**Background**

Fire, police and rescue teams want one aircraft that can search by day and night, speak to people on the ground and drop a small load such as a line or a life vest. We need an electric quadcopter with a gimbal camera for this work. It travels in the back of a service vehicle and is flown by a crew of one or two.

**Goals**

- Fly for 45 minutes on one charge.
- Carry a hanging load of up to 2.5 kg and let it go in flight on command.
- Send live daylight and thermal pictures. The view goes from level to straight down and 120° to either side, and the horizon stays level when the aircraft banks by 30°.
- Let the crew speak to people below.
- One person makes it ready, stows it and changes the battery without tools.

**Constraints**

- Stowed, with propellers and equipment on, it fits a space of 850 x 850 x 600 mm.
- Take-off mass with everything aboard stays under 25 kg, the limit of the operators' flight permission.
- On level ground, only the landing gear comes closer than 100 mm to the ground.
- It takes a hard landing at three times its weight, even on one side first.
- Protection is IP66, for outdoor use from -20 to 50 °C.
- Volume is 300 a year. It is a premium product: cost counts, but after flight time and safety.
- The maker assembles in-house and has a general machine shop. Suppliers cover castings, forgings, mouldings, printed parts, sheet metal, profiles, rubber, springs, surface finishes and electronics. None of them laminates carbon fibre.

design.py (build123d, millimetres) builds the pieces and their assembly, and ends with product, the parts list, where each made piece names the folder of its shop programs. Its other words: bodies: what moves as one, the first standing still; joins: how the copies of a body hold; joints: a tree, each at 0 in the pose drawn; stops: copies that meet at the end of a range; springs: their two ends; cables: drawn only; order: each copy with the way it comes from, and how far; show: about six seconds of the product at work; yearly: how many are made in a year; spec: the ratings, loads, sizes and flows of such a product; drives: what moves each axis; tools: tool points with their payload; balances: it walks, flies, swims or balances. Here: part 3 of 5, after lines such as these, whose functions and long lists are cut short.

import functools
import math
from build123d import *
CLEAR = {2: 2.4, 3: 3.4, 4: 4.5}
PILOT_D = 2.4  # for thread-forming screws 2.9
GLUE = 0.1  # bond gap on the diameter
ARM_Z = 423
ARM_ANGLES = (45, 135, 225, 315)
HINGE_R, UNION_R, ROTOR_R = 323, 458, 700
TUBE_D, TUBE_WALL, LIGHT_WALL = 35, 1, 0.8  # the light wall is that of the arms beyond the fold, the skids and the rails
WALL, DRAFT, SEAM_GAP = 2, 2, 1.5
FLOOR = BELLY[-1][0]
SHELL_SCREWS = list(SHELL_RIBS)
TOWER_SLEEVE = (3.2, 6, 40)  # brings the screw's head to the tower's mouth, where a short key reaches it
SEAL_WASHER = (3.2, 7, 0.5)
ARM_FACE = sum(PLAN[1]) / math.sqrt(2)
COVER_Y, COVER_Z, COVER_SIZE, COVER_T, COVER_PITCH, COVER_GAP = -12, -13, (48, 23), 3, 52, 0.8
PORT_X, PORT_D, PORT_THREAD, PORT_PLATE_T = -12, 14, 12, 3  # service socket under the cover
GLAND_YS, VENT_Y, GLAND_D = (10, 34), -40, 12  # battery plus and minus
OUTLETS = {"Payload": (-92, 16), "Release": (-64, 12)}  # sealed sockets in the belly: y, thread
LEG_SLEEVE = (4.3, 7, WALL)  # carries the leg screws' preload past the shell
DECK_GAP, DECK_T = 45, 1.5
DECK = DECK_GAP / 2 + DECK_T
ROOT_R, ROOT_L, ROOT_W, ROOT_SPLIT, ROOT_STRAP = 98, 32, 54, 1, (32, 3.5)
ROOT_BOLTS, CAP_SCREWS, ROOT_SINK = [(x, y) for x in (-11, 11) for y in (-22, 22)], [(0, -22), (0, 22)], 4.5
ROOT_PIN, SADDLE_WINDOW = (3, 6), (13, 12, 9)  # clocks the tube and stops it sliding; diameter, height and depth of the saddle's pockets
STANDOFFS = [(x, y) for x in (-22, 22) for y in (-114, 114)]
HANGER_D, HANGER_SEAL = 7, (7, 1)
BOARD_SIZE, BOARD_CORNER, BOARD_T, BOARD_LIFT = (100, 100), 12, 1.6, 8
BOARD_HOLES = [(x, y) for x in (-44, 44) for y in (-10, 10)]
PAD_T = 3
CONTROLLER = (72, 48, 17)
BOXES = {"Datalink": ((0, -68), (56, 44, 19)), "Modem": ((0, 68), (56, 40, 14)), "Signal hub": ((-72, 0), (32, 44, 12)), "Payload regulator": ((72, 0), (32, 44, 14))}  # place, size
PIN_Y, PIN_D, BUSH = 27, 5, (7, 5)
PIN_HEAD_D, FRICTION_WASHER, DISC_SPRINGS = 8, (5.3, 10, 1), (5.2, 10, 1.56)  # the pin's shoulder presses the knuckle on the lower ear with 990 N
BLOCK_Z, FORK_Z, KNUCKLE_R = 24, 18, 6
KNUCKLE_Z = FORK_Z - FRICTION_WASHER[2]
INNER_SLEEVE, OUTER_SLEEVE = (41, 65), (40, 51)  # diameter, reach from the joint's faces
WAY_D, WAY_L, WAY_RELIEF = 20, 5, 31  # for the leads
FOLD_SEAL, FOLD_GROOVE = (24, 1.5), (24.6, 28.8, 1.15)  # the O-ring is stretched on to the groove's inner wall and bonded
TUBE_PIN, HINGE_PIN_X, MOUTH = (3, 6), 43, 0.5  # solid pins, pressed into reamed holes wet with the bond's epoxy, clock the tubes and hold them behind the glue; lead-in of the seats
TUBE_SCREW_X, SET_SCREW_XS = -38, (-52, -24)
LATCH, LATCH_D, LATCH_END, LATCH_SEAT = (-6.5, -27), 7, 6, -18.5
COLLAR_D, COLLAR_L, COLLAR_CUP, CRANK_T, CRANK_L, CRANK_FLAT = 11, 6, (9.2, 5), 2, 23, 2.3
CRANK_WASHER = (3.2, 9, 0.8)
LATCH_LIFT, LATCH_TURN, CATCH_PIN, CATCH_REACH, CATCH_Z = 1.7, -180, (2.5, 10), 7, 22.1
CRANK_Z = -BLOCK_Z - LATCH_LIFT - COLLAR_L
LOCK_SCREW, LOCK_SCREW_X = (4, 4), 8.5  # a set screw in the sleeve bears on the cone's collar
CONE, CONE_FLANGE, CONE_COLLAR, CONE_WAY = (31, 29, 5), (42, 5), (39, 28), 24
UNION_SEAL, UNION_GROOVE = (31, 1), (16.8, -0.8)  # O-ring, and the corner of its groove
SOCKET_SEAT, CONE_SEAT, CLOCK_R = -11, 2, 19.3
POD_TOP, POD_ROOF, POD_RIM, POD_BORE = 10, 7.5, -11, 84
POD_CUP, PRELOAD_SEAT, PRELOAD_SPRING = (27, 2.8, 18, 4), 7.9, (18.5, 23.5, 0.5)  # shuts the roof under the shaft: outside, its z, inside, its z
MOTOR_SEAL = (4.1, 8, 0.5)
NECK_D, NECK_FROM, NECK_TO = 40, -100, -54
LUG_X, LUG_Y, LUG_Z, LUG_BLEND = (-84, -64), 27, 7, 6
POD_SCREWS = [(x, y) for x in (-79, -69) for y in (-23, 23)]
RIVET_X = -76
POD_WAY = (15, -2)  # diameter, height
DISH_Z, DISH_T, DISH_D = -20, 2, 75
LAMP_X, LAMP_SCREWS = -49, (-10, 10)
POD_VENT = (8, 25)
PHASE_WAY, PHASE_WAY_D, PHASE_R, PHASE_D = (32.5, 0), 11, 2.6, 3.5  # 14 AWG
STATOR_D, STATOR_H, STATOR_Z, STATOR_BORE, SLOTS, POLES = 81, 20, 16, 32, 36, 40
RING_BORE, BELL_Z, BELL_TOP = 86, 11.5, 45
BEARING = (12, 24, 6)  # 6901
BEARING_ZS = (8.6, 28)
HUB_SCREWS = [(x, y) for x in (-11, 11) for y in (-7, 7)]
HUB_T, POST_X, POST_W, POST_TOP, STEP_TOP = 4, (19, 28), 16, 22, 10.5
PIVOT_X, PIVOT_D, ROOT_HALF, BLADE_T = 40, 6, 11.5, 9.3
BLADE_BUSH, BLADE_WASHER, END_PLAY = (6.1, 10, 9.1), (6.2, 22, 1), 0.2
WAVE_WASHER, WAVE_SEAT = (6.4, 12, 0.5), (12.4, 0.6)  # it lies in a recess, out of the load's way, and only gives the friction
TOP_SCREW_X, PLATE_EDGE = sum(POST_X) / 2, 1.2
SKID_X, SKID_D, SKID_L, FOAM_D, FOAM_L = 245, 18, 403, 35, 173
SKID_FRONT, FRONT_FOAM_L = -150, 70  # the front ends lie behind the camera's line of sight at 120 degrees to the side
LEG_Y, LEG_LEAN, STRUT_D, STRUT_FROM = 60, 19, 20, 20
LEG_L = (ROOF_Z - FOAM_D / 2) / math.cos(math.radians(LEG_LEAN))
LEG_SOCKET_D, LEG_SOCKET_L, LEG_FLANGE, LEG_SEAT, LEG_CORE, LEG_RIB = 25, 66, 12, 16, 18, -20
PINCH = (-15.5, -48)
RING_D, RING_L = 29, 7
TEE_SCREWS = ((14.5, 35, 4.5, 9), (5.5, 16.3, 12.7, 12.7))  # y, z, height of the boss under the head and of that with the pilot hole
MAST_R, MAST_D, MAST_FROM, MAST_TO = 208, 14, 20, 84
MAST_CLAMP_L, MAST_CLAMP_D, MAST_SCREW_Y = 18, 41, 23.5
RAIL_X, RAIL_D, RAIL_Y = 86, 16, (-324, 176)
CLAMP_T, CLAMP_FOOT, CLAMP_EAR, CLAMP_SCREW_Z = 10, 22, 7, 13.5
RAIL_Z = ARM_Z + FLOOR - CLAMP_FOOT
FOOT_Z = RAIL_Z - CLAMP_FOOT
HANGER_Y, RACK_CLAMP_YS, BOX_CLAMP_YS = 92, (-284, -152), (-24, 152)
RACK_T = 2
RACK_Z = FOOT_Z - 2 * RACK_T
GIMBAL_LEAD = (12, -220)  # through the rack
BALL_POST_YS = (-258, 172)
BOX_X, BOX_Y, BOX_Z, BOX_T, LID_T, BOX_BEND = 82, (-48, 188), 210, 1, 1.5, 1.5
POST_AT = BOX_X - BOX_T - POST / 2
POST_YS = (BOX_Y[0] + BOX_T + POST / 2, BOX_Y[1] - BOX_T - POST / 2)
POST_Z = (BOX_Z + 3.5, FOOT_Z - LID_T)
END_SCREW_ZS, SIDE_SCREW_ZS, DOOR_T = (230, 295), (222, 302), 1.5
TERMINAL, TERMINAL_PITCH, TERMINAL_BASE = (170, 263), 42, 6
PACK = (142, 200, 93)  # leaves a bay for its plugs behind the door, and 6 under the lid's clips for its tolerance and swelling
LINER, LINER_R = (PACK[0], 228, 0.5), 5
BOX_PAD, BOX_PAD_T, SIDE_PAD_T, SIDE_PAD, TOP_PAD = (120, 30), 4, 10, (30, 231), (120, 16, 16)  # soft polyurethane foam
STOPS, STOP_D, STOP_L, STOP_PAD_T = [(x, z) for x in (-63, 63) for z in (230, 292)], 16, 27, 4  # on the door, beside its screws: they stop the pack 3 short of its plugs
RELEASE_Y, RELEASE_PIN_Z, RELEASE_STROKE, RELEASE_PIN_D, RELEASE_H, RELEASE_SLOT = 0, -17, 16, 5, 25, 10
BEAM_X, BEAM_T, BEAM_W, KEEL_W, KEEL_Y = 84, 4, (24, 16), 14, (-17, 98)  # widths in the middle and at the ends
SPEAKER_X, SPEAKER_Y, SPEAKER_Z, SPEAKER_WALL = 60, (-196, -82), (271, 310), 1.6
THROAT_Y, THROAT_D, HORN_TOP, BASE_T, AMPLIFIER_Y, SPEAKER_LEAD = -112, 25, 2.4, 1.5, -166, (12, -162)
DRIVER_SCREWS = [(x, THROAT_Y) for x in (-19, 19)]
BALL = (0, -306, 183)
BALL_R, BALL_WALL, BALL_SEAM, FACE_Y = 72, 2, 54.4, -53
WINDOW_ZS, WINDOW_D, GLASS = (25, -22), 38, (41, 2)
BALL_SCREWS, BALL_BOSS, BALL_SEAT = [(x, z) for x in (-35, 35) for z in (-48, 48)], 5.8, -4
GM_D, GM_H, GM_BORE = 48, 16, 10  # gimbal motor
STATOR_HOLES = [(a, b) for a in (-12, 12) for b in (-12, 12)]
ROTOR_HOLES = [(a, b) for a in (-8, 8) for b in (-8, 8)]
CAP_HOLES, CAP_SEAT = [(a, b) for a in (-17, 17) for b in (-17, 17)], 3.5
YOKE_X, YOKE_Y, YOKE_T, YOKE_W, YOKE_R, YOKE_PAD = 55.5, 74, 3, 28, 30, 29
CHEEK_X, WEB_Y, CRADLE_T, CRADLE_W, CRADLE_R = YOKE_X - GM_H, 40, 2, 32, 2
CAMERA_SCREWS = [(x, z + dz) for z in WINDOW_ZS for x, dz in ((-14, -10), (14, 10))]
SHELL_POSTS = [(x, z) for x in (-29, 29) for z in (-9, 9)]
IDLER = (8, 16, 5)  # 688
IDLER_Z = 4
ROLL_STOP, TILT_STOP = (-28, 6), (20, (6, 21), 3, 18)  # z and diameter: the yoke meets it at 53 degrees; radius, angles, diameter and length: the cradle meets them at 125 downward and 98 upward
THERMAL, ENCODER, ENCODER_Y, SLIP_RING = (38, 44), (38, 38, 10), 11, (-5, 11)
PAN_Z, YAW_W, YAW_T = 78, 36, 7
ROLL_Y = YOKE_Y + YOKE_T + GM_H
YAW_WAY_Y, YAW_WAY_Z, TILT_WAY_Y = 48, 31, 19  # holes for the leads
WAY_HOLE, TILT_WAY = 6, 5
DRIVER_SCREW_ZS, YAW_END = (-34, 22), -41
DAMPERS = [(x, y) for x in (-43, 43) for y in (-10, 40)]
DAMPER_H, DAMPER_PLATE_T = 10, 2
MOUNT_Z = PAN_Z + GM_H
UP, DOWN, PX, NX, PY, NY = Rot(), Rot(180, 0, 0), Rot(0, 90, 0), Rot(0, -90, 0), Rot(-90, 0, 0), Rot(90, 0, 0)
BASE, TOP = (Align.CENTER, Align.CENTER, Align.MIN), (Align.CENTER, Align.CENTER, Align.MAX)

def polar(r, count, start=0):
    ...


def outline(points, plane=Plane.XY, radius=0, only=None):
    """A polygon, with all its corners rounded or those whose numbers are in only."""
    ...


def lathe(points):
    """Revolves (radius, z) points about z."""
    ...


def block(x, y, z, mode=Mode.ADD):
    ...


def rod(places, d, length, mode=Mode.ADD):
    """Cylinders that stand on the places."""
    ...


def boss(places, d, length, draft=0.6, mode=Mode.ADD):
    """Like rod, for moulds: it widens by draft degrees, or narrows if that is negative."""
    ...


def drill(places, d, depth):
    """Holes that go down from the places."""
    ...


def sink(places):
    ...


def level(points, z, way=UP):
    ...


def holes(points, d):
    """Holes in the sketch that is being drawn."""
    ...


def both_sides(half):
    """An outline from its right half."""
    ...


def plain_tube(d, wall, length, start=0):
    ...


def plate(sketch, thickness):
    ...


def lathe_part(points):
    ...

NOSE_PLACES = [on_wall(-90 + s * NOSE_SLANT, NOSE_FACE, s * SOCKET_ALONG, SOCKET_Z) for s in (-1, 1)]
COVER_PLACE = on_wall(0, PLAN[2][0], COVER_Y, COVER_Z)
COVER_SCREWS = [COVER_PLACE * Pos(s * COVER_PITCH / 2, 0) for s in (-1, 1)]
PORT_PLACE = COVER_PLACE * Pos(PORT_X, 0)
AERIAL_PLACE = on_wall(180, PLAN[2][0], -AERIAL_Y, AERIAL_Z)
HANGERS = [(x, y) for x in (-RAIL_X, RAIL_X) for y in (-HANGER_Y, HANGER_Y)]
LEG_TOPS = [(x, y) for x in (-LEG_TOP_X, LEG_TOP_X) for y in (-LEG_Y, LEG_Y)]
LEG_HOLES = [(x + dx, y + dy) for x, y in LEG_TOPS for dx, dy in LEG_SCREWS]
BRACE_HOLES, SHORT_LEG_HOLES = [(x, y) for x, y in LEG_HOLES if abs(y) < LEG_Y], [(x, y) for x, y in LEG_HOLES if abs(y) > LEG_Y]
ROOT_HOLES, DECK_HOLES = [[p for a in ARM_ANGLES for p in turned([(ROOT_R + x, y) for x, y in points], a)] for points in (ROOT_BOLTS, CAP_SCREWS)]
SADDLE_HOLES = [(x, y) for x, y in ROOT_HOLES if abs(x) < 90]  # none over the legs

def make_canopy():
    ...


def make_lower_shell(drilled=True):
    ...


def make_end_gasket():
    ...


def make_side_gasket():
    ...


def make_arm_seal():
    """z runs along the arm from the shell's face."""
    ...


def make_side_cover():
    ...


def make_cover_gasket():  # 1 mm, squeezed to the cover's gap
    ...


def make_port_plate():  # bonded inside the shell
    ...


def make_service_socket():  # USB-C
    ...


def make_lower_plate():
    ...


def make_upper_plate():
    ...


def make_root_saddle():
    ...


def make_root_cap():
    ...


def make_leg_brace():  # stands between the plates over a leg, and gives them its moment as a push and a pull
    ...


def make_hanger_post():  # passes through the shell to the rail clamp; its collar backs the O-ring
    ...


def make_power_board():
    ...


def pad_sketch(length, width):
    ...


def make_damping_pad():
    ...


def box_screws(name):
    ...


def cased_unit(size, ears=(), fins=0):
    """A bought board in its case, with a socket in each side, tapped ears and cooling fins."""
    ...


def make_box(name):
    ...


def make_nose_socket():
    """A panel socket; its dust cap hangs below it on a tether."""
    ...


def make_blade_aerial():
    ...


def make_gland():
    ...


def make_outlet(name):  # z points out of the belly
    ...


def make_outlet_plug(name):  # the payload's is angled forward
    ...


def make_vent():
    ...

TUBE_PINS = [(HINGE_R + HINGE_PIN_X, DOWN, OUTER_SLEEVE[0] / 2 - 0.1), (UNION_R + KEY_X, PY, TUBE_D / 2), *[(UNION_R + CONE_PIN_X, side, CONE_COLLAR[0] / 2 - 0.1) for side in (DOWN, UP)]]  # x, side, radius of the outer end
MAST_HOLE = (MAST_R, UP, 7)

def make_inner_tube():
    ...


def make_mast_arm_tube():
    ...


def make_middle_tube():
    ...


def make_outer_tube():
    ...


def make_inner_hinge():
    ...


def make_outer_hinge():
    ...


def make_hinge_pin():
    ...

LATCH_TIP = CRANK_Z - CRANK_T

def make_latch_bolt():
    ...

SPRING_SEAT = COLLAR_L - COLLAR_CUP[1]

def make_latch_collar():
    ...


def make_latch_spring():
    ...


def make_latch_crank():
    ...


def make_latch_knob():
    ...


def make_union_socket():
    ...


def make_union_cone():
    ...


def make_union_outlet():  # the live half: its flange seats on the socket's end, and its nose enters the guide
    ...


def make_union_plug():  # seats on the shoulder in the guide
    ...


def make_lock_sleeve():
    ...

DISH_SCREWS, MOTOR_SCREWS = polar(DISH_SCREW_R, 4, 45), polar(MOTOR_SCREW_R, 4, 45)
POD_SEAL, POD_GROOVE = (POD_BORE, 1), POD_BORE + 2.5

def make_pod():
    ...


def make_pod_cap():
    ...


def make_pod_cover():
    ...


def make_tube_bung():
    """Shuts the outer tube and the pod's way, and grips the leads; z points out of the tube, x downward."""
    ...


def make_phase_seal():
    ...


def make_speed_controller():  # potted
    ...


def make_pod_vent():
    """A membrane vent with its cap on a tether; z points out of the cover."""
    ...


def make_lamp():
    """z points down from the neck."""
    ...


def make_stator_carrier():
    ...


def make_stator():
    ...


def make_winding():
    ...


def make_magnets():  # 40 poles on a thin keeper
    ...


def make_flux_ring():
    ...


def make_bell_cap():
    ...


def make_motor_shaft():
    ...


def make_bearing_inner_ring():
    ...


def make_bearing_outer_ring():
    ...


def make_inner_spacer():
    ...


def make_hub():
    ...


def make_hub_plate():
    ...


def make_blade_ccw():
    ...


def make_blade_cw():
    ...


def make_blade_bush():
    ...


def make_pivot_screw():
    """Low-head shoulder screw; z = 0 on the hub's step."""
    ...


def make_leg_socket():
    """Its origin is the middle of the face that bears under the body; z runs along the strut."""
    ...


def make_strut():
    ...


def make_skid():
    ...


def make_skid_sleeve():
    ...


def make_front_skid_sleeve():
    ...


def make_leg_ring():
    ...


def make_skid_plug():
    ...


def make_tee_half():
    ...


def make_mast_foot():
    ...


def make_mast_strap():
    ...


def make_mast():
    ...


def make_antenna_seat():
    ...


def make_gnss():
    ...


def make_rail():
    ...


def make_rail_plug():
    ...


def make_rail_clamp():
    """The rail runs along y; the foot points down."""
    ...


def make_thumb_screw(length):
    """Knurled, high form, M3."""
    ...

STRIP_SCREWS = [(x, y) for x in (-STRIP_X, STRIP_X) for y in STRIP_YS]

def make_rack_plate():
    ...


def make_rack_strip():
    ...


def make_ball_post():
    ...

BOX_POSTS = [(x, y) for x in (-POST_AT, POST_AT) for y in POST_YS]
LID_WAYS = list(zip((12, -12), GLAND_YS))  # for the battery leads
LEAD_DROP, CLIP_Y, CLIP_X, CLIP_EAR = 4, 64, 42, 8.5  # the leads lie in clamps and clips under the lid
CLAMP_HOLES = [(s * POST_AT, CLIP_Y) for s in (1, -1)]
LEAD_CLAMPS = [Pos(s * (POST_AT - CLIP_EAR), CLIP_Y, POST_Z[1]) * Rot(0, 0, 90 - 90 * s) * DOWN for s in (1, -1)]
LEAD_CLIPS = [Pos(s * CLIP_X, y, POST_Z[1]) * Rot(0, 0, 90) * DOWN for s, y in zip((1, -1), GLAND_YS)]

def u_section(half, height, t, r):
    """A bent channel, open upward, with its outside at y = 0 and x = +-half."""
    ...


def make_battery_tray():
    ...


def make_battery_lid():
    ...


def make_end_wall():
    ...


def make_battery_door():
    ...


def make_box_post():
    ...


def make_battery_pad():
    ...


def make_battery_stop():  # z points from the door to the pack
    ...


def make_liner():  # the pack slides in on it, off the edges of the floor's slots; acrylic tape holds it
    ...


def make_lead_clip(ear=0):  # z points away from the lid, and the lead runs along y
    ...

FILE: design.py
def make_horn_driver():
    with BuildPart() as driver:
        lathe([(12.5, 0), (25, 0), (25, 24), (22, 28), (0, 28), (0, 8), (12.5, 8)])
        drill([Pos(x, 0, 0) * DOWN for x, _ in DRIVER_SCREWS], 3, 8)
    return driver.part


def make_amplifier():
    return cased_unit((70, 36, 16), fins=11)


# ======== Gimbal
def damper_plate_sketch(upper):
    with BuildSketch() as sheet:
        if upper:
            half = [(20, 20), (20, -14), (30, -19), (51, -19), (51, 49)]
            add(outline(both_sides(half), radius=4))
        else:
            add(outline(both_sides([(14, -25), (30, -18), (51, -18), (51, -2), (27, 6), (27, 24), (51, 32), (51, 48), (35, 48), (18, 30)]), radius=4))
            holes(STATOR_HOLES, CLEAR[3])
            holes([(0, 0)], GM_BORE)
        holes(DAMPERS, CLEAR[3])
    return sheet.sketch


def make_upper_damper_plate():
    return plate(damper_plate_sketch(True), DAMPER_PLATE_T)


def make_lower_damper_plate():
    return plate(damper_plate_sketch(False), DAMPER_PLATE_T)


def make_damper():
    """A rubber ball between a tapped plate below and an M3 stud above."""
    with BuildPart() as damper:
        lathe([(0, 0), (5, 0), (5, 1.5), (7.5, 3.5), (7.5, 6.5), (5, 8.5), (5, DAMPER_H), (1.5, DAMPER_H), (1.5, DAMPER_H + 8), (0, DAMPER_H + 8)])
        drill([DOWN], 3, 5)
    return damper.part


def make_gimbal_controller():
    with BuildPart() as controller:
        rod([(0, 0, 0)], GM_D + 1, DAMPER_H - 1)
        block((-14, 14), (-8, 16), (0, 30))
        rod(level(STATOR_HOLES, 3), 6.4, 30, Mode.SUBTRACT)
        drill(level(STATOR_HOLES, 3), CLEAR[3], 3)
        rod([(0, 0, 0)], GM_BORE + 1, SLIP_RING[1] + 5, Mode.SUBTRACT)
    return controller.part


def make_slip_ring_body():  # z = 0 under the damper plate
    r = (GM_BORE - GLUE) / 2
    return lathe_part([(2.53, -2), (4, -2), (4, 0), (r, 0), (r, SLIP_RING[1]), (0, SLIP_RING[1]), (0, 7), (2.53, 7)])


def make_slip_ring_rotor():  # its collar is bonded in the pan motor's hollow shaft
    r = (GM_BORE - GLUE) / 2
    return lathe_part([(0, SLIP_RING[0]), (r, SLIP_RING[0]), (r, -2.3), (2.5, -2.3), (2.5, 6.9), (0, 6.9)])


def make_roll_stop():
    r, reach = ROLL_STOP[1] / 2, GM_H + YOKE_T
    return lathe_part([(0, -6), (1.5, -6), (1.5, 0), (r, 0), (r, reach - 0.5), (r - 0.5, reach), (0, reach)])


def make_video_encoder():
    return cased_unit(ENCODER)


def make_gimbal_stator():
    """The fixed half of a gimbal motor: its face is at z = 0, the rotor's at GM_H."""
    with BuildPart() as stator:
        lathe([(8, 0), (GM_D / 2, 0), (GM_D / 2, 7), (20.5, 7), (20.5, 9.6), (8, 9.6)])
        drill(level(STATOR_HOLES, 0, DOWN), 3, 6)
    return stator.part


def make_gimbal_rotor():
    with BuildPart() as rotor:
        lathe([(GM_BORE / 2, 1), (7.96, 1), (7.96, 9.7), (21, 9.7), (21, 7.4), (GM_D / 2, 7.4), (GM_D / 2, GM_H - 0.6), (GM_D / 2 - 0.6, GM_H), (GM_BORE / 2, GM_H)])
        drill(level(ROTOR_HOLES, GM_H), 3, 5.5)
        block((0, GM_D), (-2.5, 2.5), (GM_H - 3, GM_H), Mode.SUBTRACT)  # way for the leads
    return rotor.part


def make_yaw_arm():
    back = ROLL_Y + YAW_T
    side = [(-18, PAN_Z - 4), (-18, PAN_Z), (back, PAN_Z), (back, YAW_END), (ROLL_Y, YAW_END), (ROLL_Y, PAN_Z - YAW_T), (42, PAN_Z - YAW_T), (24, PAN_Z - 4)]
    with BuildPart() as arm:
        with BuildSketch(Plane.YZ) as profile:
            add(outline(side, radius=30 + YAW_T, only=[2]))
            for corner, radius in ((side[5], 30), (side[7], 20)):
                fillet(profile.vertices().sort_by_distance((*corner, 0))[0], radius)
        extrude(amount=YAW_W / 2, both=True)
        drill(level(ROTOR_HOLES, PAN_Z), CLEAR[3], 4)
        sink(level(ROTOR_HOLES, PAN_Z - 4, DOWN))
        drill([(0, YAW_WAY_Y, PAN_Z)], WAY_HOLE, YAW_T + 1)  # the leads pass inside, then back through the arm to the roll driver
        rear = [(0, YAW_WAY_Z, WAY_HOLE), (0, 0, GM_BORE), *[(x, z, CLEAR[3]) for x, z in STATOR_HOLES], *[(0, z, 3) for z in (*DRIVER_SCREW_ZS, ROLL_STOP[0])]]
        for x, z, d in rear:
            drill([Pos(x, back, z) * PY], d, YAW_T + 1)
    return arm.part


def make_roll_driver():
    """The cased driver of roll and tilt, behind the roll motor; z points backward."""
    with BuildPart() as driver:
        with BuildSketch():
            Circle(GM_D / 2)
            with Locations((0, (37 + YAW_END) / 2)):
                RectangleRounded(YAW_W, 37 - YAW_END, 5)
        extrude(amount=14)
        chamfer(driver.edges().group_by(Axis.Z)[-1], 1.5)
        rod(level(STATOR_HOLES, 0), 7, 3, Mode.SUBTRACT)
        rod([(0, YAW_WAY_Z, 0), (0, 0, 0)], 6, 6, Mode.SUBTRACT)
        rod([(0, z, 5) for z in DRIVER_SCREW_ZS], 6.4, 9, Mode.SUBTRACT)
        rod([(0, z, 0) for z in DRIVER_SCREW_ZS], CLEAR[3], 5, Mode.SUBTRACT)
    return driver.part

def make_yoke():
    back, half = YOKE_Y + YOKE_T, YOKE_X + YOKE_T
    with BuildPart() as yoke:
        extrude(Pos(0, back) * Rot(0, 0, 180) * u_section(half, back + YOKE_PAD, YOKE_T, YOKE_R), amount=YOKE_PAD + 1, both=True)
        with BuildSketch(Plane.YZ):
            Circle(YOKE_PAD)
            Rectangle(back + 1, YOKE_W, align=(Align.MIN, Align.CENTER))
        extrude(amount=half + 1, both=True, mode=Mode.INTERSECT)
        for points, d in ((STATOR_HOLES, CLEAR[3]), (CAP_HOLES, 2), ([(0, 0)], GM_BORE), ([(TILT_WAY_Y, 0)], TILT_WAY)):
            drill([Pos(half, y, z) * PX for y, z in points], d, 2 * half)
        drill([Pos(x, back, z) * PY for x, z in ROTOR_HOLES], CLEAR[3], YOKE_T)
        sink([Pos(x, YOKE_Y, z) * NY for x, z in ROTOR_HOLES])
    return yoke.part


WEB_Z, WEB_W = (-42, 46), 44


def make_cradle():
    with BuildPart() as cradle:
        extrude(Pos(0, WEB_Y) * Rot(0, 0, 180) * u_section(CHEEK_X, WEB_Y + CRADLE_W / 2, CRADLE_T, CRADLE_R), amount=CRADLE_W / 2, both=True)
        with BuildSketch(Plane.YZ):
            Circle(CRADLE_W / 2)
            Rectangle(WEB_Y + 1, CRADLE_W, align=(Align.MIN, Align.CENTER))
        extrude(amount=CHEEK_X + 1, both=True, mode=Mode.INTERSECT)
        block((-WEB_W / 2, WEB_W / 2), (WEB_Y - CRADLE_T, WEB_Y), WEB_Z)
        for points, d in ((ROTOR_HOLES, CLEAR[3]), ([(0, 0)], GM_BORE)):
            drill([Pos(CHEEK_X, y, z) * PX for y, z in points], d, 2 * CHEEK_X)
        drill([Pos(x, WEB_Y, z) * PY for x, z in (*CAMERA_SCREWS, *SHELL_POSTS)], CLEAR[3], CRADLE_T)
    return cradle.part


# The idler's pieces have z from the yoke toward the ball's centre, like the motor opposite
IDLER_TOP = GM_H - IDLER_Z - 0.5
TILT_PINS = [point for angle in TILT_STOP[1] for point in polar(TILT_STOP[0], 1, -90 + angle)]
IDLER_STUB = [(0, 0), (23, 0), (23, 5), (5.2, 5), (5.2, IDLER_TOP - IDLER[2]), (IDLER[0] / 2, IDLER_TOP - IDLER[2]), (IDLER[0] / 2, IDLER_TOP + 0.5), (IDLER[0] / 2 - 0.5, IDLER_TOP + 1), (0, IDLER_TOP + 1)]
IDLER_HOUSING = ([(16, IDLER_TOP - IDLER[2]), (16, GM_H)], [(6.8, GM_H), (6.8, IDLER_TOP), (IDLER[1] / 2 - 0.005, IDLER_TOP), (IDLER[1] / 2 - 0.005, IDLER_TOP - IDLER[2] + 0.3), (IDLER[1] / 2 + 0.3, IDLER_TOP - IDLER[2])])


def make_idler_stub():
    with BuildPart() as stub:
        lathe(IDLER_STUB)
        drill(level(STATOR_HOLES, 5), 3, 5)
        drill(level(TILT_PINS, 5), TILT_STOP[2], 5)
    return stub.part


def make_idler_housing():
    with BuildPart() as housing:
        lathe(sum(IDLER_HOUSING, []))
        drill(level(ROTOR_HOLES, GM_H), 3, GM_H)
    return housing.part


def ball_solid(wall, front):
    """The ball's front or back half, or with wall the room inside it."""
    start, end = (FACE_Y + wall, wall) if front else (-wall, BALL_R + 1)
    with BuildPart() as ball:
        with BuildSketch() as half:
            Circle(BALL_R - wall)
            add(outline([(0, start), (80, start), (80, end), (0, end)]), mode=Mode.INTERSECT)
            if front:
                fillet(half.vertices().group_by(Axis.Y)[0].sort_by(Axis.X)[-1], 12 - wall)
        revolve(axis=Axis.Y)
    return ball.part


def seam_cone(x):
    """Cuts the ball square to its wall along the seam at x; it opens toward that side."""
    slope = math.sqrt(BALL_R ** 2 - x ** 2) / x
    near, far = math.copysign(45, x), math.copysign(80, x)
    with BuildPart() as cone:
        revolve(outline([(near, 0), (near, near * slope), (far, far * slope), (far, 0)], Plane.XZ), Axis.X)
    return cone.part


def ball_towers(d):
    """Round the screws that join the halves, from the seam forward."""
    with BuildPart() as towers:
        boss([Pos(x, 0, z) * NY for x, z in BALL_SCREWS], d, BALL_R)
    return towers.part


def ball_shell(front, bosses):
    with BuildPart() as shell:
        add(ball_solid(0, front))
        add(ball_solid(BALL_WALL, front), mode=Mode.SUBTRACT)
        add(bosses & ball_solid(BALL_WALL / 2, front))
        add([seam_cone(side * BALL_SEAM) for side in (-1, 1)], mode=Mode.SUBTRACT)
    return shell.part


def make_ball_front():
    with BuildPart() as shell:
        add(ball_shell(True, ball_towers(9)))
        with BuildSketch(Plane.XZ.offset(-FACE_Y)) as bezel:
            with Locations((0, WINDOW_ZS[0])):
                Circle(WINDOW_D / 2 + 3.5)
            with Locations((0, WINDOW_ZS[1] + 2)):
                Circle(WINDOW_D / 2 + 7.5)
            fillet([v for v in bezel.vertices() if abs(v.Y) < 15 and abs(v.X) > 5], 25)
        extrude(amount=1.5, both=True)
        boss([Pos(0, FACE_Y + BALL_WALL, z) * NY for z in WINDOW_ZS], WINDOW_D, 5, 10, Mode.SUBTRACT)
        rod([Pos(0, FACE_Y + BALL_WALL, z) * PY for z in WINDOW_ZS], GLASS[0] + 1.4, GLASS[1], Mode.SUBTRACT)
        boss([Pos(x, BALL_SEAT, z) * NY for x, z in BALL_SCREWS], 6, BALL_R, mode=Mode.SUBTRACT)
        rod([Pos(x, 0, z) * NY for x, z in BALL_SCREWS], CLEAR[3], -BALL_SEAT, Mode.SUBTRACT)
        rod([Pos(x, 0, z) * NY for x, z in BALL_SCREWS], BALL_BOSS + 0.3, BALL_WALL / 2, Mode.SUBTRACT)  # the back's bosses locate in these
    return shell.part


def make_ball_back():
    places = [*[Pos(x, -BALL_WALL / 2, z) * PY for x, z in BALL_SCREWS], *[Pos(x, WEB_Y, z) * PY for x, z in SHELL_POSTS]]
    with BuildPart() as bosses:
        boss(places, BALL_BOSS, BALL_R)
    with BuildPart() as shell:
        add(ball_shell(False, bosses.part))
        boss(places, PILOT_D + 0.1, 21, -0.6, Mode.SUBTRACT)
    return shell.part


CAP_BOSSES = [Pos(YOKE_X + YOKE_T, y, z) * PX for y, z in CAP_HOLES]


def cap_notch():
    """For the yoke, and for the leads on its outside."""
    seat = YOKE_X + YOKE_T
    with BuildPart() as notch:
        for top, width in ((seat + 0.4, YOKE_W + 0.8), (seat + 2.6, 5)):
            with BuildSketch(Plane.YZ.offset(top)):
                with Locations((45, 0)):
                    Rectangle(30, width)
            extrude(amount=-12, taper=-4)
    return notch.part


def make_side_cap():
    """For the +x side."""
    with BuildPart() as bosses:
        boss(CAP_BOSSES, 6.8, 15, 1)
        Sphere(BALL_R - BALL_WALL / 2, mode=Mode.INTERSECT)
    with BuildPart() as cap:
        Sphere(BALL_R, rotation=(0, 90, 0))
        Sphere(BALL_R - BALL_WALL, rotation=(0, 90, 0), mode=Mode.SUBTRACT)
        add(seam_cone(BALL_SEAM + 0.5), mode=Mode.INTERSECT)
        add(bosses.part)
        add(cap_notch(), mode=Mode.SUBTRACT)
        boss([place * Pos(0, 0, CAP_SEAT) for place in CAP_BOSSES], 4.2, 15, 1, Mode.SUBTRACT)
        rod(CAP_BOSSES, CLEAR[2], CAP_SEAT, Mode.SUBTRACT)
    return cap.part


def make_window():
    return lathe_part([(0, 0), (GLASS[0] / 2, 0), (GLASS[0] / 2, GLASS[1]), (0, GLASS[1])])


CAMERA_L = WEB_Y - CRADLE_T - FACE_Y - BALL_WALL - GLASS[1] - 2


def camera(size, body):
    """A camera block with its lens barrel; z points forward from the cradle's web."""
    with BuildPart() as block_camera:
        extrude(pad_sketch(size, size), amount=body)
        lathe([(0, body), (17.5, body), (17.5, CAMERA_L), (16, CAMERA_L), (16, CAMERA_L - 6), (0, CAMERA_L - 6)])
        drill([Pos(x, z - WINDOW_ZS[0], 0) * DOWN for x, z in CAMERA_SCREWS[:2]], 3, 6)
    return block_camera.part


def make_day_camera():
    return camera(40, 68)


def make_thermal_camera():
    return camera(*THERMAL)


def make_lens():
    return lathe_part([(0, 0), (16, 0), (16, 5), (13, 5), (13, 3.5), (9.5, 3.5), (9.5, 2), (6, 2), (4, 3.4), (0, 4)])


# ======== Standard parts
def hex_socket(z, flats, depth):
    with BuildSketch(Plane.XY.offset(z)) as key:
        RegularPolygon(flats / 2, 6, major_radius=False)
    extrude(key.sketch, amount=-depth, mode=Mode.SUBTRACT)


SCREW_HEADS = {"ISO4762": {2: (3.8, 2, 1.5), 3: (5.5, 3, 2.5), 4: (7, 4, 3)}, "ISO7380": {3: (5.7, 1.65, 2), 4: (7.6, 2.2, 2.5), 5: (9.5, 2.75, 3)}}  # diameter, height, key


@functools.cache
def make_screw(name):
    standard, size = name.split()
    d, length = (float(v) for v in size.lstrip("M").split("x"))
    r, tip = d / 2, 0.12 * d
    shank = [(0, -length), (r - tip, -length), (r, tip - length)]
    with BuildPart() as screw:
        if standard == "TAPPING":
            lathe([(0, -length), (0.3, -length), (r, 0.8 * d - length), (r, 0), (2.75, 0), (2.75, 1.4), (1.8, 2.4), (0, 2.4)])
            hex_socket(2.4, 2, 1.3)
        elif standard == "ISO10642":
            lathe([*shank, (r, -1.86), (3.36, 0), (0, 0)])
            hex_socket(0, 2, 1.3)
        elif standard == "ISO4026":
            lathe([*shank, (r, 0), (0, 0)])
            hex_socket(0, d / 2, d / 2)
        else:
            head, high, key = SCREW_HEADS[standard][d]
            crown = [(head / 2, 0.9 * high), (0.45 * head, high)] if standard == "ISO4762" else [(head / 2, 0.15 * high), (0.455 * head, 0.4 * high), (0.36 * head, 0.72 * high), (0.22 * head, high)]
            lathe([*shank, (r, 0), (head / 2, 0), *crown, (0, high)])
            hex_socket(high, key, 0.55 * high)
    return screw.part


def make_nut(d, flats, height, collar=0):
    with BuildPart() as nut:
        with BuildSketch():
            RegularPolygon(flats / 2, 6, major_radius=False)
        extrude(amount=height)
        if collar:
            Cylinder(0.45 * flats, height + collar, align=BASE)
        Cylinder(d / 2, height + collar, align=BASE, mode=Mode.SUBTRACT)
    return nut.part


def make_ring(bore, outside, width):
    return plain_tube(outside, (outside - bore) / 2, width)


BUSHES = {  # hole, length
    "Fold bush": (WAY_D, WAY_L), "Pod bush": (POD_WAY[0], 2.5), "Plate bush": (GM_BORE, CRADLE_T), "Shaft bush": (GM_BORE, YAW_T), "Way bush": (WAY_HOLE, YAW_T), "Yoke bush": (GM_BORE, YOKE_T), "Small yoke bush": (TILT_WAY, YOKE_T)}


def make_bush(name):  # keeps the leads off the metal
    hole, length = BUSHES[name]
    return make_ring(hole - 0.8, hole - 0.05, length)


GROMMETS = {"Rack grommet": (10, 4.2, RACK_T), "Case grommet": (5, 2.3, SPEAKER_WALL), "Lid grommet": (25, 21, LID_T)}  # hole, bore, panel


def make_grommet(name):
    hole, bore, panel = GROMMETS[name]
    r, lip = hole / 2, 1.2
    return lathe_part([(bore / 2, -lip), (r + lip, -lip), (r + lip, 0), (r, 0), (r, panel), (r + lip, panel), (r + lip, panel + lip), (bore / 2, panel + lip)])


def make_o_ring(bore, cord):
    with BuildPart() as ring:
        Torus((bore + cord) / 2, cord / 2)
    return ring.part


def make_dowel(d, length):
    return lathe_part([(0, 0), (0.4 * d, 0), (d / 2, 0.1 * d), (d / 2, length - 0.1 * d), (0.4 * d, length), (0, length)])


# ======== Places
BODY = Pos(0, 0, ARM_Z)
OUTLET_AT = {name: BODY * Pos(0, y, FLOOR) * DOWN for name, (y, _) in OUTLETS.items()}
ARMS = [BODY * Rot(0, 0, a) for a in ARM_ANGLES]
HINGES = [arm * Pos(HINGE_R, 0, 0) for arm in ARMS]
LATCHES = [hinge * Pos(*LATCH) for hinge in HINGES]
UNIONS = [arm * Pos(UNION_R, 0, 0) * PX for arm in ARMS]
PODS = [arm * Pos(ROTOR_R, 0, 0) for arm in ARMS]
BELLS = [pod * Rot(0, 0, 90) for pod in PODS]
HUBS = [bell * Pos(0, 0, BELL_TOP) for bell in BELLS]
PIVOTS = [hub * Rot(0, 0, turn) * Pos(PIVOT_X, 0, STEP_TOP) for hub in HUBS for turn in (0, 180)]
BLADE_Z = END_PLAY + BLADE_WASHER[2] + BLADE_T / 2
SIDES = [Rot(0, 0, turn) for turn in (0, 180)]
SKIDS = [side * Pos(SKID_X, 0, FOAM_D / 2) for side in SIDES]
LEGS = [skid * Pos(0, y, 0) * Rot(0, -LEG_LEAN, 0) for skid in SKIDS for y in (-LEG_Y, LEG_Y)]
FRONT_LEGS = (0, 3)  # only these have a bright ring
SKID_MIDS = [Pos(0, SKID_FRONT + SKID_L / 2, 0) * skid for skid in SKIDS]
SKID_ENDS = [skid * way * Pos(0, 0, SKID_L / 2) for skid in SKID_MIDS for way in (NY, PY)]  # in the order of the legs
MAST_AT = ARMS[0] * Pos(MAST_R, 0, 0)
RAIL_XS = (RAIL_X, -RAIL_X)
CLAMP_YS = (*RACK_CLAMP_YS, *BOX_CLAMP_YS)
CLAMPS = [Pos(x, y, RAIL_Z) * side for x, side in zip(RAIL_XS, SIDES) for y in CLAMP_YS]
HANGER_CLAMPS = [Pos(x, y, RAIL_Z) * side * DOWN for x, side in zip(RAIL_XS, SIDES) for y in (-HANGER_Y, HANGER_Y)]
CLAMP_SCREW = Pos(CLAMP_EAR, 0, CLAMP_SCREW_Z) * PX
TERMINALS = [Pos(s * BOX_X, *TERMINAL) * Rot(0, 0, s * 90) * NY for s in (1, -1)]
PACK_Y, PACK_Z = BOX_Y[0] + BOX_T + BOX_PAD_T + PACK[1] / 2, BOX_Z + BOX_T + LINER[2]
DOOR = Pos(0, BOX_Y[1] - BOX_T, 0) * NY  # its inner face
RELEASE = Pos(0, RELEASE_Y, BOX_Z - BEAM_T)
RELEASE_AXIS = RELEASE * Pos(0, 0, RELEASE_PIN_Z) * PY
BOARD_Z = BOARD_LIFT - DECK_GAP / 2
GIMBAL = Pos(*BALL)
GIMBAL_MOTORS = [GIMBAL * Pos(0, 0, MOUNT_Z) * Rot(0, 0, 90) * DOWN, GIMBAL * Pos(0, ROLL_Y, 0) * NY, GIMBAL * Pos(YOKE_X, 0, 0) * NX]  # pan, roll, tilt
IDLER_AT = GIMBAL * Pos(-YOKE_X, 0, 0) * PX
DAMPER_Z = MOUNT_Z + DAMPER_PLATE_T
ROLL_DRIVER = GIMBAL * Pos(0, ROLL_Y + YAW_T, 0) * PY * Rot(0, 0, 180)
CAMERAS = [GIMBAL * Pos(0, WEB_Y - CRADLE_T, z) * NY for z in WINDOW_ZS]
ENCODER_Z = WINDOW_ZS[1] - THERMAL[0] / 2
SIDE_CAPS = [GIMBAL * Rot(0, turn, 0) for turn in (0, 180)]

SCREWS = {
    "Saddle screw": "ISO7380 M4x8", "Root bolt": "ISO4762 M4x30", "Deck screw": "ISO7380 M4x8", "Standoff screw": "ISO7380 M3x8", "Board screw": "ISO7380 M3x5", "Avionics screw": "ISO7380 M3x5",
    "Canopy screw": "ISO4762 M3x50", "Side cover screw": "ISO7380 M3x10", "Leg screw": "ISO7380 M4x12", "Long leg screw": "ISO4762 M4x60", "Hanger screw": "ISO7380 M4x45",
    "Tube screw": "ISO7380 M5x6", "Tube set screw": "ISO4026 M3x3", "Sleeve lock screw": "ISO4026 M{}x{}".format(*LOCK_SCREW), "Crank screw": "ISO7380 M3x6", "Pod clamp screw": "ISO4762 M3x12", "Pod locating screw": "ISO7380 M4x5",
    "Motor screw": "ISO7380 M4x8", "Shaft screw": "ISO7380 M5x8", "Pod cover screw": "ISO7380 M3x18", "Lamp screw": "ISO7380 M3x8", "Hub screw": "ISO4762 M3x10", "Hub plate screw": "ISO10642 M3x12",
    "Socket pinch screw": "ISO4762 M3x12", "Tee screw": "TAPPING 2.9x13", "Long tee screw": "TAPPING 2.9x22", "Mast screw": "TAPPING 2.9x13",
    "Hanger pinch screw": "ISO4762 M3x14", "Clamp screw": "ISO7380 M4x10", "Strip screw": "ISO7380 M3x10", "Ball post screw": "ISO7380 M4x8",
    "Lid screw": "ISO7380 M3x8", "Front wall screw": "ISO7380 M3x6", "Tray screw": "ISO7380 M3x6", "Terminal screw": "ISO7380 M3x6", "Release screw": "ISO10642 M3x10", "Beam screw": "ISO7380 M3x6", "Stop screw": "TAPPING 2.9x13",
    "Speaker screw": "TAPPING 2.9x9.5", "Speaker base screw": "TAPPING 2.9x9.5", "Driver screw": "ISO7380 M3x10",
    "Gimbal post screw": "ISO7380 M3x8", "Damper screw": "ISO7380 M3x6", "Pan stator screw": "ISO7380 M3x10", "Roll stator screw": "ISO7380 M3x12", "Yoke screw": "ISO7380 M3x8",
    "Rotor screw": "ISO10642 M3x8", "Roll driver screw": "ISO7380 M3x10", "Cradle screw": "ISO7380 M3x6", "Camera screw": "ISO7380 M3x6", "Ball back screw": "TAPPING 2.9x9.5",
    "Ball shell screw": "TAPPING 2.9x13", "Side cap screw": "ISO4762 M2x6"}
LOCKED = [f"{name} screw" for name in (  # short screws in metal, which go in with thread lock; the other machine screws have a nylon patch
    "Saddle", "Deck", "Standoff", "Board", "Avionics", "Tube", "Crank", "Pod locating", "Motor", "Shaft", "Hub", "Hub plate",
    "Clamp", "Ball post", "Lid", "Front wall", "Tray", "Release", "Beam", "Gimbal post", "Damper", "Cradle", "Camera", "Yoke", "Rotor")]


def each(frames, places, piece):
    """Copies of a piece at the places in each of the frames."""
    return [frame * place * piece for frame in frames for place in places]


def screws(name, frames, places):
    return each(frames, places, make_screw(SCREWS[name]))


if __name__ == "__main__":
    WORLD, HERE = [Location()], [Location()]
    seal_washer, seal_t, inner_tube = make_ring(*SEAL_WASHER), SEAL_WASHER[2], make_inner_tube()
    blade_ccw, blade_cw = make_blade_ccw(), make_blade_cw()
    glands = level([(0, y) for y in (*GLAND_YS, VENT_Y)], FLOOR, DOWN)
    lower, upper = -DECK_GAP / 2, DECK_GAP / 2
    assembly = Compound(children=[
        BODY * Pos(0, 0, -DECK) * make_lower_plate(),  # Lower plate-1
        BODY * Pos(0, 0, upper) * make_upper_plate(),  # Upper plate-1
        *each(ARMS, [Pos(ROOT_R, 0, 0) * DOWN], make_root_saddle()),  # Root saddle
        *each(ARMS, [Pos(ROOT_R, 0, 0)], make_root_cap()),  # Root cap
        *each(ARMS, [Pos(ROOT_R, 0, -TUBE_D / 2 - ROOT_STRAP[1] - 0.5)], make_dowel(*ROOT_PIN)),  # Root pin
        *screws("Saddle screw", [BODY], level(SADDLE_HOLES, -DECK, DOWN)),  # Saddle screw, thread lock
        *screws("Root bolt", [BODY], level(ROOT_HOLES, upper - ROOT_SINK)),  # Root bolt
        *screws("Deck screw", [BODY], level(DECK_HOLES, DECK)),  # Deck screw, thread lock
        *each([BODY], level(STANDOFFS, lower), make_ring(3, 6, DECK_GAP)),  # Standoff
        *screws("Standoff screw", [BODY], level(STANDOFFS, -DECK, DOWN) + level(STANDOFFS, DECK)),  # Standoff screw, thread lock
        *each([BODY], [Pos(x, math.copysign(BRACE_HOLES[0][1], y), lower) for x, y in LEG_TOPS], make_leg_brace()),  # Leg brace
        *each([BODY], level(BOARD_HOLES, lower), make_ring(3, 6, BOARD_LIFT)),  # Board spacer
        BODY * Pos(0, 0, BOARD_Z) * make_power_board(),  # Power board-1
        *screws("Board screw", [BODY], level(BOARD_HOLES, -DECK, DOWN) + level(BOARD_HOLES, BOARD_Z + BOARD_T)),  # Board screw, thread lock
        BODY * Pos(0, 0, DECK) * make_damping_pad(),  # Damping pad-1
        BODY * Pos(0, 0, DECK + PAD_T) * cased_unit(CONTROLLER),  # Flight controller-1
        BODY * Pos(*BOXES["Datalink"][0], DECK) * make_box("Datalink"),  # Datalink-1
        BODY * Pos(*BOXES["Modem"][0], DECK) * make_box("Modem"),  # Modem-1
        BODY * Pos(*BOXES["Signal hub"][0], DECK) * make_box("Signal hub"),  # Signal hub-1
        BODY * Pos(*BOXES["Payload regulator"][0], DECK) * make_box("Payload regulator"),  # Payload regulator-1
        *screws("Avionics screw", [BODY], level([p for name in BOXES for p in box_screws(name)], upper, DOWN)),  # Avionics screw, thread lock
        BODY * make_lower_shell(),  # Lower shell-1
        BODY * make_canopy(),  # Canopy-1
        *each([BODY], level(SHELL_SCREWS, 0, DOWN), plain_tube(4, 0.5, 5, -5)),  # Canopy insert
        *each([BODY], level(SHELL_SCREWS, -WALL, DOWN), seal_washer),  # Canopy sealing washer
        *each([BODY], level(SHELL_SCREWS, -WALL - seal_t, DOWN), make_ring(*TOWER_SLEEVE)),  # Canopy screw sleeve
        *screws("Canopy screw", [BODY], level(SHELL_SCREWS, -WALL - seal_t - TOWER_SLEEVE[2], DOWN)),  # Canopy screw
        *each([BODY], SIDES, make_end_gasket()),  # End gasket
        *each([BODY], SIDES, make_side_gasket()),  # Side gasket
        *each(ARMS, [Pos(ARM_FACE, 0, 0) * PX], make_arm_seal()),  # Arm seal
        *each([BODY], NOSE_PLACES, make_nose_socket()),  # Nose socket
        *each([BODY * p for p in NOSE_PLACES], [Pos(0, 0, -WALL) * DOWN], make_nut(10, 16, 5)),  # Nose socket nut
        BODY * AERIAL_PLACE * make_blade_aerial(),  # Blade antenna-1
        BODY * AERIAL_PLACE * Pos(0, 0, -WALL) * DOWN * make_nut(8, 13, 4),  # Antenna nut-1
        BODY * COVER_PLACE * Pos(0, 0, -WALL - PORT_PLATE_T) * make_port_plate(),  # Port plate-1
        BODY * PORT_PLACE * Pos(0, 0, -WALL) * make_service_socket(),  # Service socket-1
        BODY * PORT_PLACE * Pos(0, 0, -WALL - PORT_PLATE_T) * DOWN * make_nut(PORT_THREAD, 18, 6),  # Service socket nut-1
        BODY * COVER_PLACE * make_cover_gasket(),  # Cover gasket-1
        BODY * COVER_PLACE * Pos(0, 0, COVER_GAP) * make_side_cover(),  # Side cover-1
        *each([BODY * p for p in COVER_SCREWS], [Pos(0, 0, COVER_GAP + COVER_T)], seal_washer),  # Side cover sealing washer
        *screws("Side cover screw", [BODY * p for p in COVER_SCREWS], [Pos(0, 0, COVER_GAP + COVER_T + seal_t)]),  # Side cover screw
        *each([BODY], glands[:2], make_gland()),  # Cable gland
        BODY * glands[2] * make_vent(),  # Body vent-1
        *each([BODY * p for p in glands], [Pos(0, 0, -WALL) * DOWN], make_nut(12, 17, 5)),  # Gland nut
        OUTLET_AT["Payload"] * make_outlet("Payload"),  # Payload socket-1
        OUTLET_AT["Payload"] * Pos(0, 0, -WALL) * DOWN * make_nut(16, 20, 4),  # Payload socket nut-1
        OUTLET_AT["Payload"] * make_outlet_plug("Payload"),  # Payload plug-1
        OUTLET_AT["Release"] * make_outlet("Release"),  # Release socket-1
        OUTLET_AT["Release"] * Pos(0, 0, -WALL) * DOWN * make_nut(12, 17, 5),  # Release socket nut-1
        OUTLET_AT["Release"] * make_outlet_plug("Release"),  # Release plug-1
        *each([BODY], level(LEG_HOLES, -DECK - WALL), make_ring(*LEG_SLEEVE)),  # Leg screw sleeve

        ARMS[0] * make_mast_arm_tube(),  # Mast arm tube-1
        *each(ARMS[1:], HERE, inner_tube),  # Inner tube
        *each(HINGES, HERE, make_inner_hinge()),  # Inner hinge
        *screws("Tube screw", HINGES, [Pos(TUBE_SCREW_X, 0, 0) * way * Pos(0, 0, INNER_SLEEVE[0] / 2) for way in (UP, DOWN)]),  # Tube screw, thread lock
        *screws("Tube set screw", HINGES, [Pos(x, 0, 0) * way * Pos(0, 0, TUBE_D / 2 + 3) for way in (PY, NY) for x in SET_SCREW_XS]),  # Tube set screw
        *each(HINGES, [Pos(-0.575, 0, 0) * PX], make_o_ring(*FOLD_SEAL)),  # Fold O-ring
        *each(HINGES, HERE, make_outer_hinge()),  # Outer hinge
        *each(HINGES, [NX, PX], make_bush("Fold bush")),  # Fold bush
        *each(HINGES, [Pos(0, PIN_Y, 0) * way * Pos(0, 0, KNUCKLE_Z - 0.2 - BUSH[1]) for way in (UP, DOWN)], make_ring(PIN_D, *BUSH)),  # Hinge bush
        *each(HINGES, [Pos(0, PIN_Y, 0)], make_hinge_pin()),  # Hinge pin
        *each(HINGES, [Pos(0, PIN_Y, 0) * way * Pos(0, 0, KNUCKLE_Z) for way in (UP, DOWN)], make_ring(*FRICTION_WASHER)),  # Hinge friction washer
        *each(HINGES, [Pos(0, PIN_Y, -BLOCK_Z) * DOWN], make_ring(*DISC_SPRINGS)),  # Hinge disc springs
        *each(HINGES, [Pos(0, PIN_Y, -BLOCK_Z - DISC_SPRINGS[2]) * DOWN], make_nut(5, 8, 4.7, 1.5)),  # Hinge nut
        *each(LATCHES, HERE, make_latch_bolt()),  # Latch bolt
        *each(LATCHES, [Pos(-CATCH_REACH, 0, CATCH_Z) * PX], make_ring(1.5, *CATCH_PIN)),  # Latch pin
        *each(LATCHES, [Pos(0, 0, CRANK_Z + SPRING_SEAT)], make_latch_spring()),  # Latch spring
        *each(LATCHES, [Pos(0, 0, LATCH_TIP) * DOWN], make_ring(*CRANK_WASHER)),  # Crank washer
        *each(LATCHES, [Pos(0, 0, CRANK_Z)], make_latch_collar()),  # Latch collar
        *each(LATCHES, [Pos(0, 0, CRANK_Z - CRANK_T)], make_latch_crank()),  # Latch crank
        *each(LATCHES, [Pos(0, -CRANK_L, CRANK_Z - CRANK_T)], make_latch_knob()),  # Latch knob
        *screws("Crank screw", LATCHES, [Pos(0, -CRANK_L, CRANK_Z), Pos(0, 0, LATCH_TIP - CRANK_WASHER[2]) * DOWN]),  # Crank screw, thread lock
        *each(ARMS, HERE, make_middle_tube()),  # Middle tube
        *each(UNIONS, HERE, make_union_socket()),  # Union socket
        *each(UNIONS, [Pos(0, 0, UNION_GROOVE[1] / 2)], make_o_ring(*UNION_SEAL)),  # Union O-ring
        *each(UNIONS, HERE, make_union_cone()),  # Union cone
        *each(UNIONS, [Pos(CLOCK_R, 0, -2.5)], make_dowel(2, 5)),  # Union pin
        *each(UNIONS, HERE, make_union_outlet()),  # Union outlet
        *each(UNIONS, HERE, make_union_plug()),  # Union plug
        *each(ARMS, [Pos(x, 0, 0) * side * Pos(0, 0, r - TUBE_PIN[1]) for x, side, r in TUBE_PINS], make_dowel(*TUBE_PIN)),  # Tube pin
        *each(UNIONS, HERE, make_lock_sleeve()),  # Lock sleeve
        *screws("Sleeve lock screw", UNIONS, [Pos(CONE_COLLAR[0] / 2 + LOCK_SCREW[1], 0, LOCK_SCREW_X) * PX]),  # Sleeve lock screw
        *each(ARMS, HERE, make_outer_tube()),  # Outer tube

        *each(PODS, HERE, make_pod()),  # Motor pod
        *each(PODS, [Pos(-POD_BORE / 2 - 0.5, 0, POD_WAY[1]) * NX], make_bush("Pod bush")),  # Pod bush
        *each(PODS, [Pos(NECK_TO, 0, 0) * PX], make_tube_bung()),  # Tube bung
        *each(PODS, [Pos(*PHASE_WAY, POD_TOP)], make_phase_seal()),  # Phase lead seal
        *each(PODS, HERE, make_pod_cap()),  # Pod cap
        *screws("Pod clamp screw", PODS, level(POD_SCREWS, LUG_Z - 1.5)),  # Pod clamp screw
        *screws("Pod locating screw", PODS, [Pos(RIVET_X, 0, NECK_D / 2)]),  # Pod locating screw, thread lock
        *each(PODS, HERE, make_pod_cover()),  # Pod cover
        *each(PODS, [Pos(0, 0, POD_RIM + 0.4)], make_o_ring(*POD_SEAL)),  # Pod O-ring
        *each(PODS, level(DISH_SCREWS, DISH_Z, DOWN), seal_washer),  # Pod sealing washer
        *screws("Pod cover screw", PODS, level(DISH_SCREWS, DISH_Z - seal_t, DOWN)),  # Pod cover screw
        *each(PODS, [Pos(0, 0, DISH_Z + DISH_T)], make_speed_controller()),  # Speed controller
        *each(PODS, level([POD_VENT], DISH_Z, DOWN), make_pod_vent()),  # Pod vent
        *each(PODS, [Pos(LAMP_X, 0, -NECK_D / 2) * DOWN], make_lamp()),  # Position lamp
        *screws("Lamp screw", PODS, [Pos(LAMP_X, y, -NECK_D / 2 - 3) * DOWN for y in LAMP_SCREWS]),  # Lamp screw
        *each(PODS, HERE, make_stator_carrier()),  # Stator carrier
        *each(PODS, level(MOTOR_SCREWS, POD_ROOF, DOWN), make_ring(*MOTOR_SEAL)),  # Motor sealing washer

        *each(PODS, [Pos(0, 0, PRELOAD_SEAT + 0.1)], make_ring(*PRELOAD_SPRING)),  # Bearing wave washer
        *screws("Motor screw", PODS, level(MOTOR_SCREWS, POD_ROOF - MOTOR_SEAL[2], DOWN)),  # Motor screw, thread lock
        *each(PODS, [Pos(0, 0, STATOR_Z)], make_stator()),  # Motor stator
        *each(PODS, [Pos(0, 0, STATOR_Z)], make_winding()),  # Motor winding
        *each(PODS, [Pos(0, 0, z) for z in BEARING_ZS], make_bearing_outer_ring()),  # Motor bearing outer ring
        *each(PODS, [Pos(0, 0, z) for z in BEARING_ZS], make_bearing_inner_ring()),  # Motor bearing inner ring
        *each(PODS, [Pos(0, 0, BEARING_ZS[0] + BEARING[2])], make_inner_spacer()),  # Inner spacer
        *each(BELLS, HERE, make_motor_shaft()),  # Motor shaft
        *each(BELLS, HERE, make_bell_cap()),  # Bell cap
        *each(BELLS, HERE, make_flux_ring()),  # Flux ring
        *each(BELLS, [Pos(0, 0, STATOR_Z)], make_magnets()),  # Motor magnet ring
        *each(BELLS, [Pos(0, 0, BEARING_ZS[0] - 1.2)], make_ring(5.3, 15, 1.2)),  # Shaft washer
        *screws("Shaft screw", BELLS, [Pos(0, 0, BEARING_ZS[0] - 1.2) * DOWN]),  # Shaft screw, thread lock
        *each(HUBS, HERE, make_hub()),  # Propeller hub
        *screws("Hub screw", HUBS, level(HUB_SCREWS, HUB_T)),  # Hub screw, thread lock
        *each(HUBS, [Pos(0, 0, POST_TOP)], make_hub_plate()),  # Hub plate
        *screws("Hub plate screw", HUBS, [Pos(s * TOP_SCREW_X, 0, POST_TOP + HUB_T) for s in (-1, 1)]),  # Hub plate screw, thread lock
        *each(PIVOTS, [Pos(0, 0, (END_PLAY - WAVE_SEAT[1] - WAVE_WASHER[2]) / 2)], make_ring(*WAVE_WASHER)),  # Blade wave washer
        *each(PIVOTS, [Pos(0, 0, z) for z in (END_PLAY, BLADE_Z + BLADE_T / 2)], make_ring(*BLADE_WASHER)),  # Blade washer
        *each(PIVOTS, [Pos(0, 0, BLADE_Z - BLADE_BUSH[2] / 2)], make_blade_bush()),  # Blade bush
        *each(PIVOTS, HERE, make_pivot_screw()),  # Blade pivot screw
        *each(PIVOTS[0:2] + PIVOTS[4:6], [Pos(0, 0, BLADE_Z)], blade_ccw),  # Propeller blade CCW
        *each(PIVOTS[2:4] + PIVOTS[6:8], [Pos(0, 0, BLADE_Z)], blade_cw),  # Propeller blade CW

        *each(LEGS, [Pos(0, 0, LEG_L)], make_leg_socket()),  # Leg socket
        *screws("Leg screw", [BODY], level(SHORT_LEG_HOLES, lower)),  # Leg screw
        *each([BODY], level(BRACE_HOLES, DECK), make_ring(4.3, 9, 0.8)),  # Leg screw washer
        *screws("Long leg screw", [BODY], level(BRACE_HOLES, DECK + 0.8)),  # Long leg screw
        *screws("Socket pinch screw", LEGS, [Pos(PINCH[0], -5, LEG_L + PINCH[1]) * NY]),  # Socket pinch screw
        *each(LEGS, HERE, make_strut()),  # Strut
        *each([LEGS[k] for k in FRONT_LEGS], [Pos(0, 0, LEG_L - LEG_SOCKET_L - RING_L)], make_leg_ring()),  # Leg ring
        *each(LEGS, SIDES, make_tee_half()),  # Tee half
        *screws("Tee screw", LEGS, [side * Pos(h, -y, z) * PX for side in SIDES for y, z, h, _ in TEE_SCREWS[:1]]),  # Tee screw
        *screws("Long tee screw", LEGS, [side * Pos(h, -y, z) * PX for side in SIDES for y, z, h, _ in TEE_SCREWS[1:]]),  # Long tee screw
        *each(SKID_MIDS, [PY], make_skid()),  # Skid
        *each([SKID_ENDS[k] for k in FRONT_LEGS], [Pos(0, 0, -FRONT_FOAM_L)], make_front_skid_sleeve()),  # Front skid sleeve
        *each(SKID_ENDS[1:3], [Pos(0, 0, -FOAM_L)], make_skid_sleeve()),  # Skid sleeve
        *each(SKID_ENDS, HERE, make_skid_plug()),  # Skid plug

        MAST_AT * make_mast_foot(),  # Mast foot-1
        MAST_AT * Pos(0, 0, MAST_FROM) * DOWN * make_ring(2.4, MAST_HOLE[2] + 0.6, 4),  # Mast lead seal-1
        MAST_AT * make_mast_strap(),  # Mast strap-1
        *screws("Mast screw", [MAST_AT], [Pos(0, s * MAST_SCREW_Y, -5) * DOWN for s in (-1, 1)]),  # Mast screw
        MAST_AT * make_mast(),  # Mast-1
        MAST_AT * Pos(0, 0, MAST_TO) * make_antenna_seat(),  # Antenna seat-1
        MAST_AT * Pos(0, 0, MAST_TO + 2.5) * Rot(0, 0, -ARM_ANGLES[0]) * make_gnss(),  # GNSS antenna-1

        *each([BODY], level(HANGERS, FLOOR), make_hanger_post()),  # Hanger post
        *each([BODY], level(HANGERS, FLOOR + 0.375), make_o_ring(*HANGER_SEAL)),  # Hanger O-ring
        *screws("Hanger screw", [BODY], level(HANGERS, lower)),  # Hanger screw
        *each(CLAMPS + HANGER_CLAMPS, HERE, make_rail_clamp()),  # Rail clamp
        *each(CLAMPS, [CLAMP_SCREW], make_thumb_screw(14)),  # Rail thumb screw
        *screws("Hanger pinch screw", HANGER_CLAMPS, [CLAMP_SCREW]),  # Hanger pinch screw
        *each([Pos(x, 0, RAIL_Z) for x in RAIL_XS], [PY], make_rail()),  # Rail
        *each([Pos(x, 0, RAIL_Z) for x in RAIL_XS], [Pos(0, RAIL_Y[0] + 1, 0) * NY, Pos(0, RAIL_Y[1] - 1, 0) * PY], make_rail_plug()),  # Rail plug
        *screws("Clamp screw", WORLD, [Pos(x, y, FOOT_Z - t) * DOWN for ys, t in ((RACK_CLAMP_YS, RACK_T), (BOX_CLAMP_YS, LID_T)) for x in RAIL_XS for y in ys]),  # Clamp screw, thread lock
        Pos(0, 0, RACK_Z) * make_rack_plate(),  # Rack plate-1
        *each(WORLD, level([SPEAKER_LEAD, GIMBAL_LEAD], RACK_Z), make_grommet("Rack grommet")),  # Rack grommet
        *each(WORLD, [Pos(0, 0, FOOT_Z - RACK_T), Pos(0, 0, FOOT_Z) * Rot(0, 180, 0)], make_rack_strip()),  # Rack strip
        *screws("Strip screw", WORLD, level(STRIP_SCREWS, FOOT_Z)),  # Strip screw
        *each(WORLD, level(STRIP_SCREWS, RACK_Z, DOWN), make_nut(3, 5.5, 2.4, 1.6)),  # Strip nut
        *each(WORLD, [Pos(0, y, z) for y, z in zip(BALL_POST_YS, (RACK_Z + RACK_T, FOOT_Z))], make_ball_post()),  # Ball post
        *screws("Ball post screw", WORLD, [Pos(0, y, z) * DOWN for y, z in zip(BALL_POST_YS, (RACK_Z, FOOT_Z - LID_T))]),  # Ball post screw, thread lock

        Pos(0, 0, POST_Z[1]) * make_battery_lid(),  # Battery box lid-1
        *each(WORLD, level(LID_WAYS, POST_Z[1]), make_grommet("Lid grommet")),  # Lid grommet
        Pos() * make_battery_tray(),  # Battery tray-1
        *each(WORLD, level(BOX_POSTS, 0), make_box_post()),  # Box post
        *screws("Lid screw", WORLD, level(BOX_POSTS + CLAMP_HOLES, FOOT_Z)),  # Lid screw, thread lock
        *screws("Tray screw", WORLD, [Pos(s * BOX_X, y, z) * way for s, way in ((1, PX), (-1, NX)) for y in POST_YS for z in SIDE_SCREW_ZS]),  # Tray screw, thread lock
        Pos(0, BOX_Y[0] + BOX_T, 0) * NY * make_end_wall(),  # Box front wall-1
        DOOR * Pos(0, 0, -DOOR_T) * make_battery_door(),  # Battery door-1
        *screws("Front wall screw", WORLD, [Pos(s * POST_AT, BOX_Y[0], z) * NY for s in (-1, 1) for z in END_SCREW_ZS]),  # Front wall screw, thread lock
        *each([DOOR], level([(s * POST_AT, z) for s in (-1, 1) for z in END_SCREW_ZS], -DOOR_T, DOWN), make_thumb_screw(8)),  # Door thumb screw
        Pos(0, BOX_Y[0] + BOX_T, TERMINAL[1]) * PY * make_battery_pad(),  # Battery pad-1
        Pos(0, sum(BOX_Y) / 2, BOX_Z + BOX_T) * make_liner(),  # Battery liner-1
        *each(WORLD, LEAD_CLIPS, make_lead_clip()),  # Lead clip
        *each(WORLD, LEAD_CLAMPS, make_lead_clip(CLIP_EAR)),  # Lead clamp
        *each([DOOR], level(STOPS, 0), make_battery_stop()),  # Battery stop
        *screws("Stop screw", [DOOR], level(STOPS, -DOOR_T, DOWN)),  # Stop screw
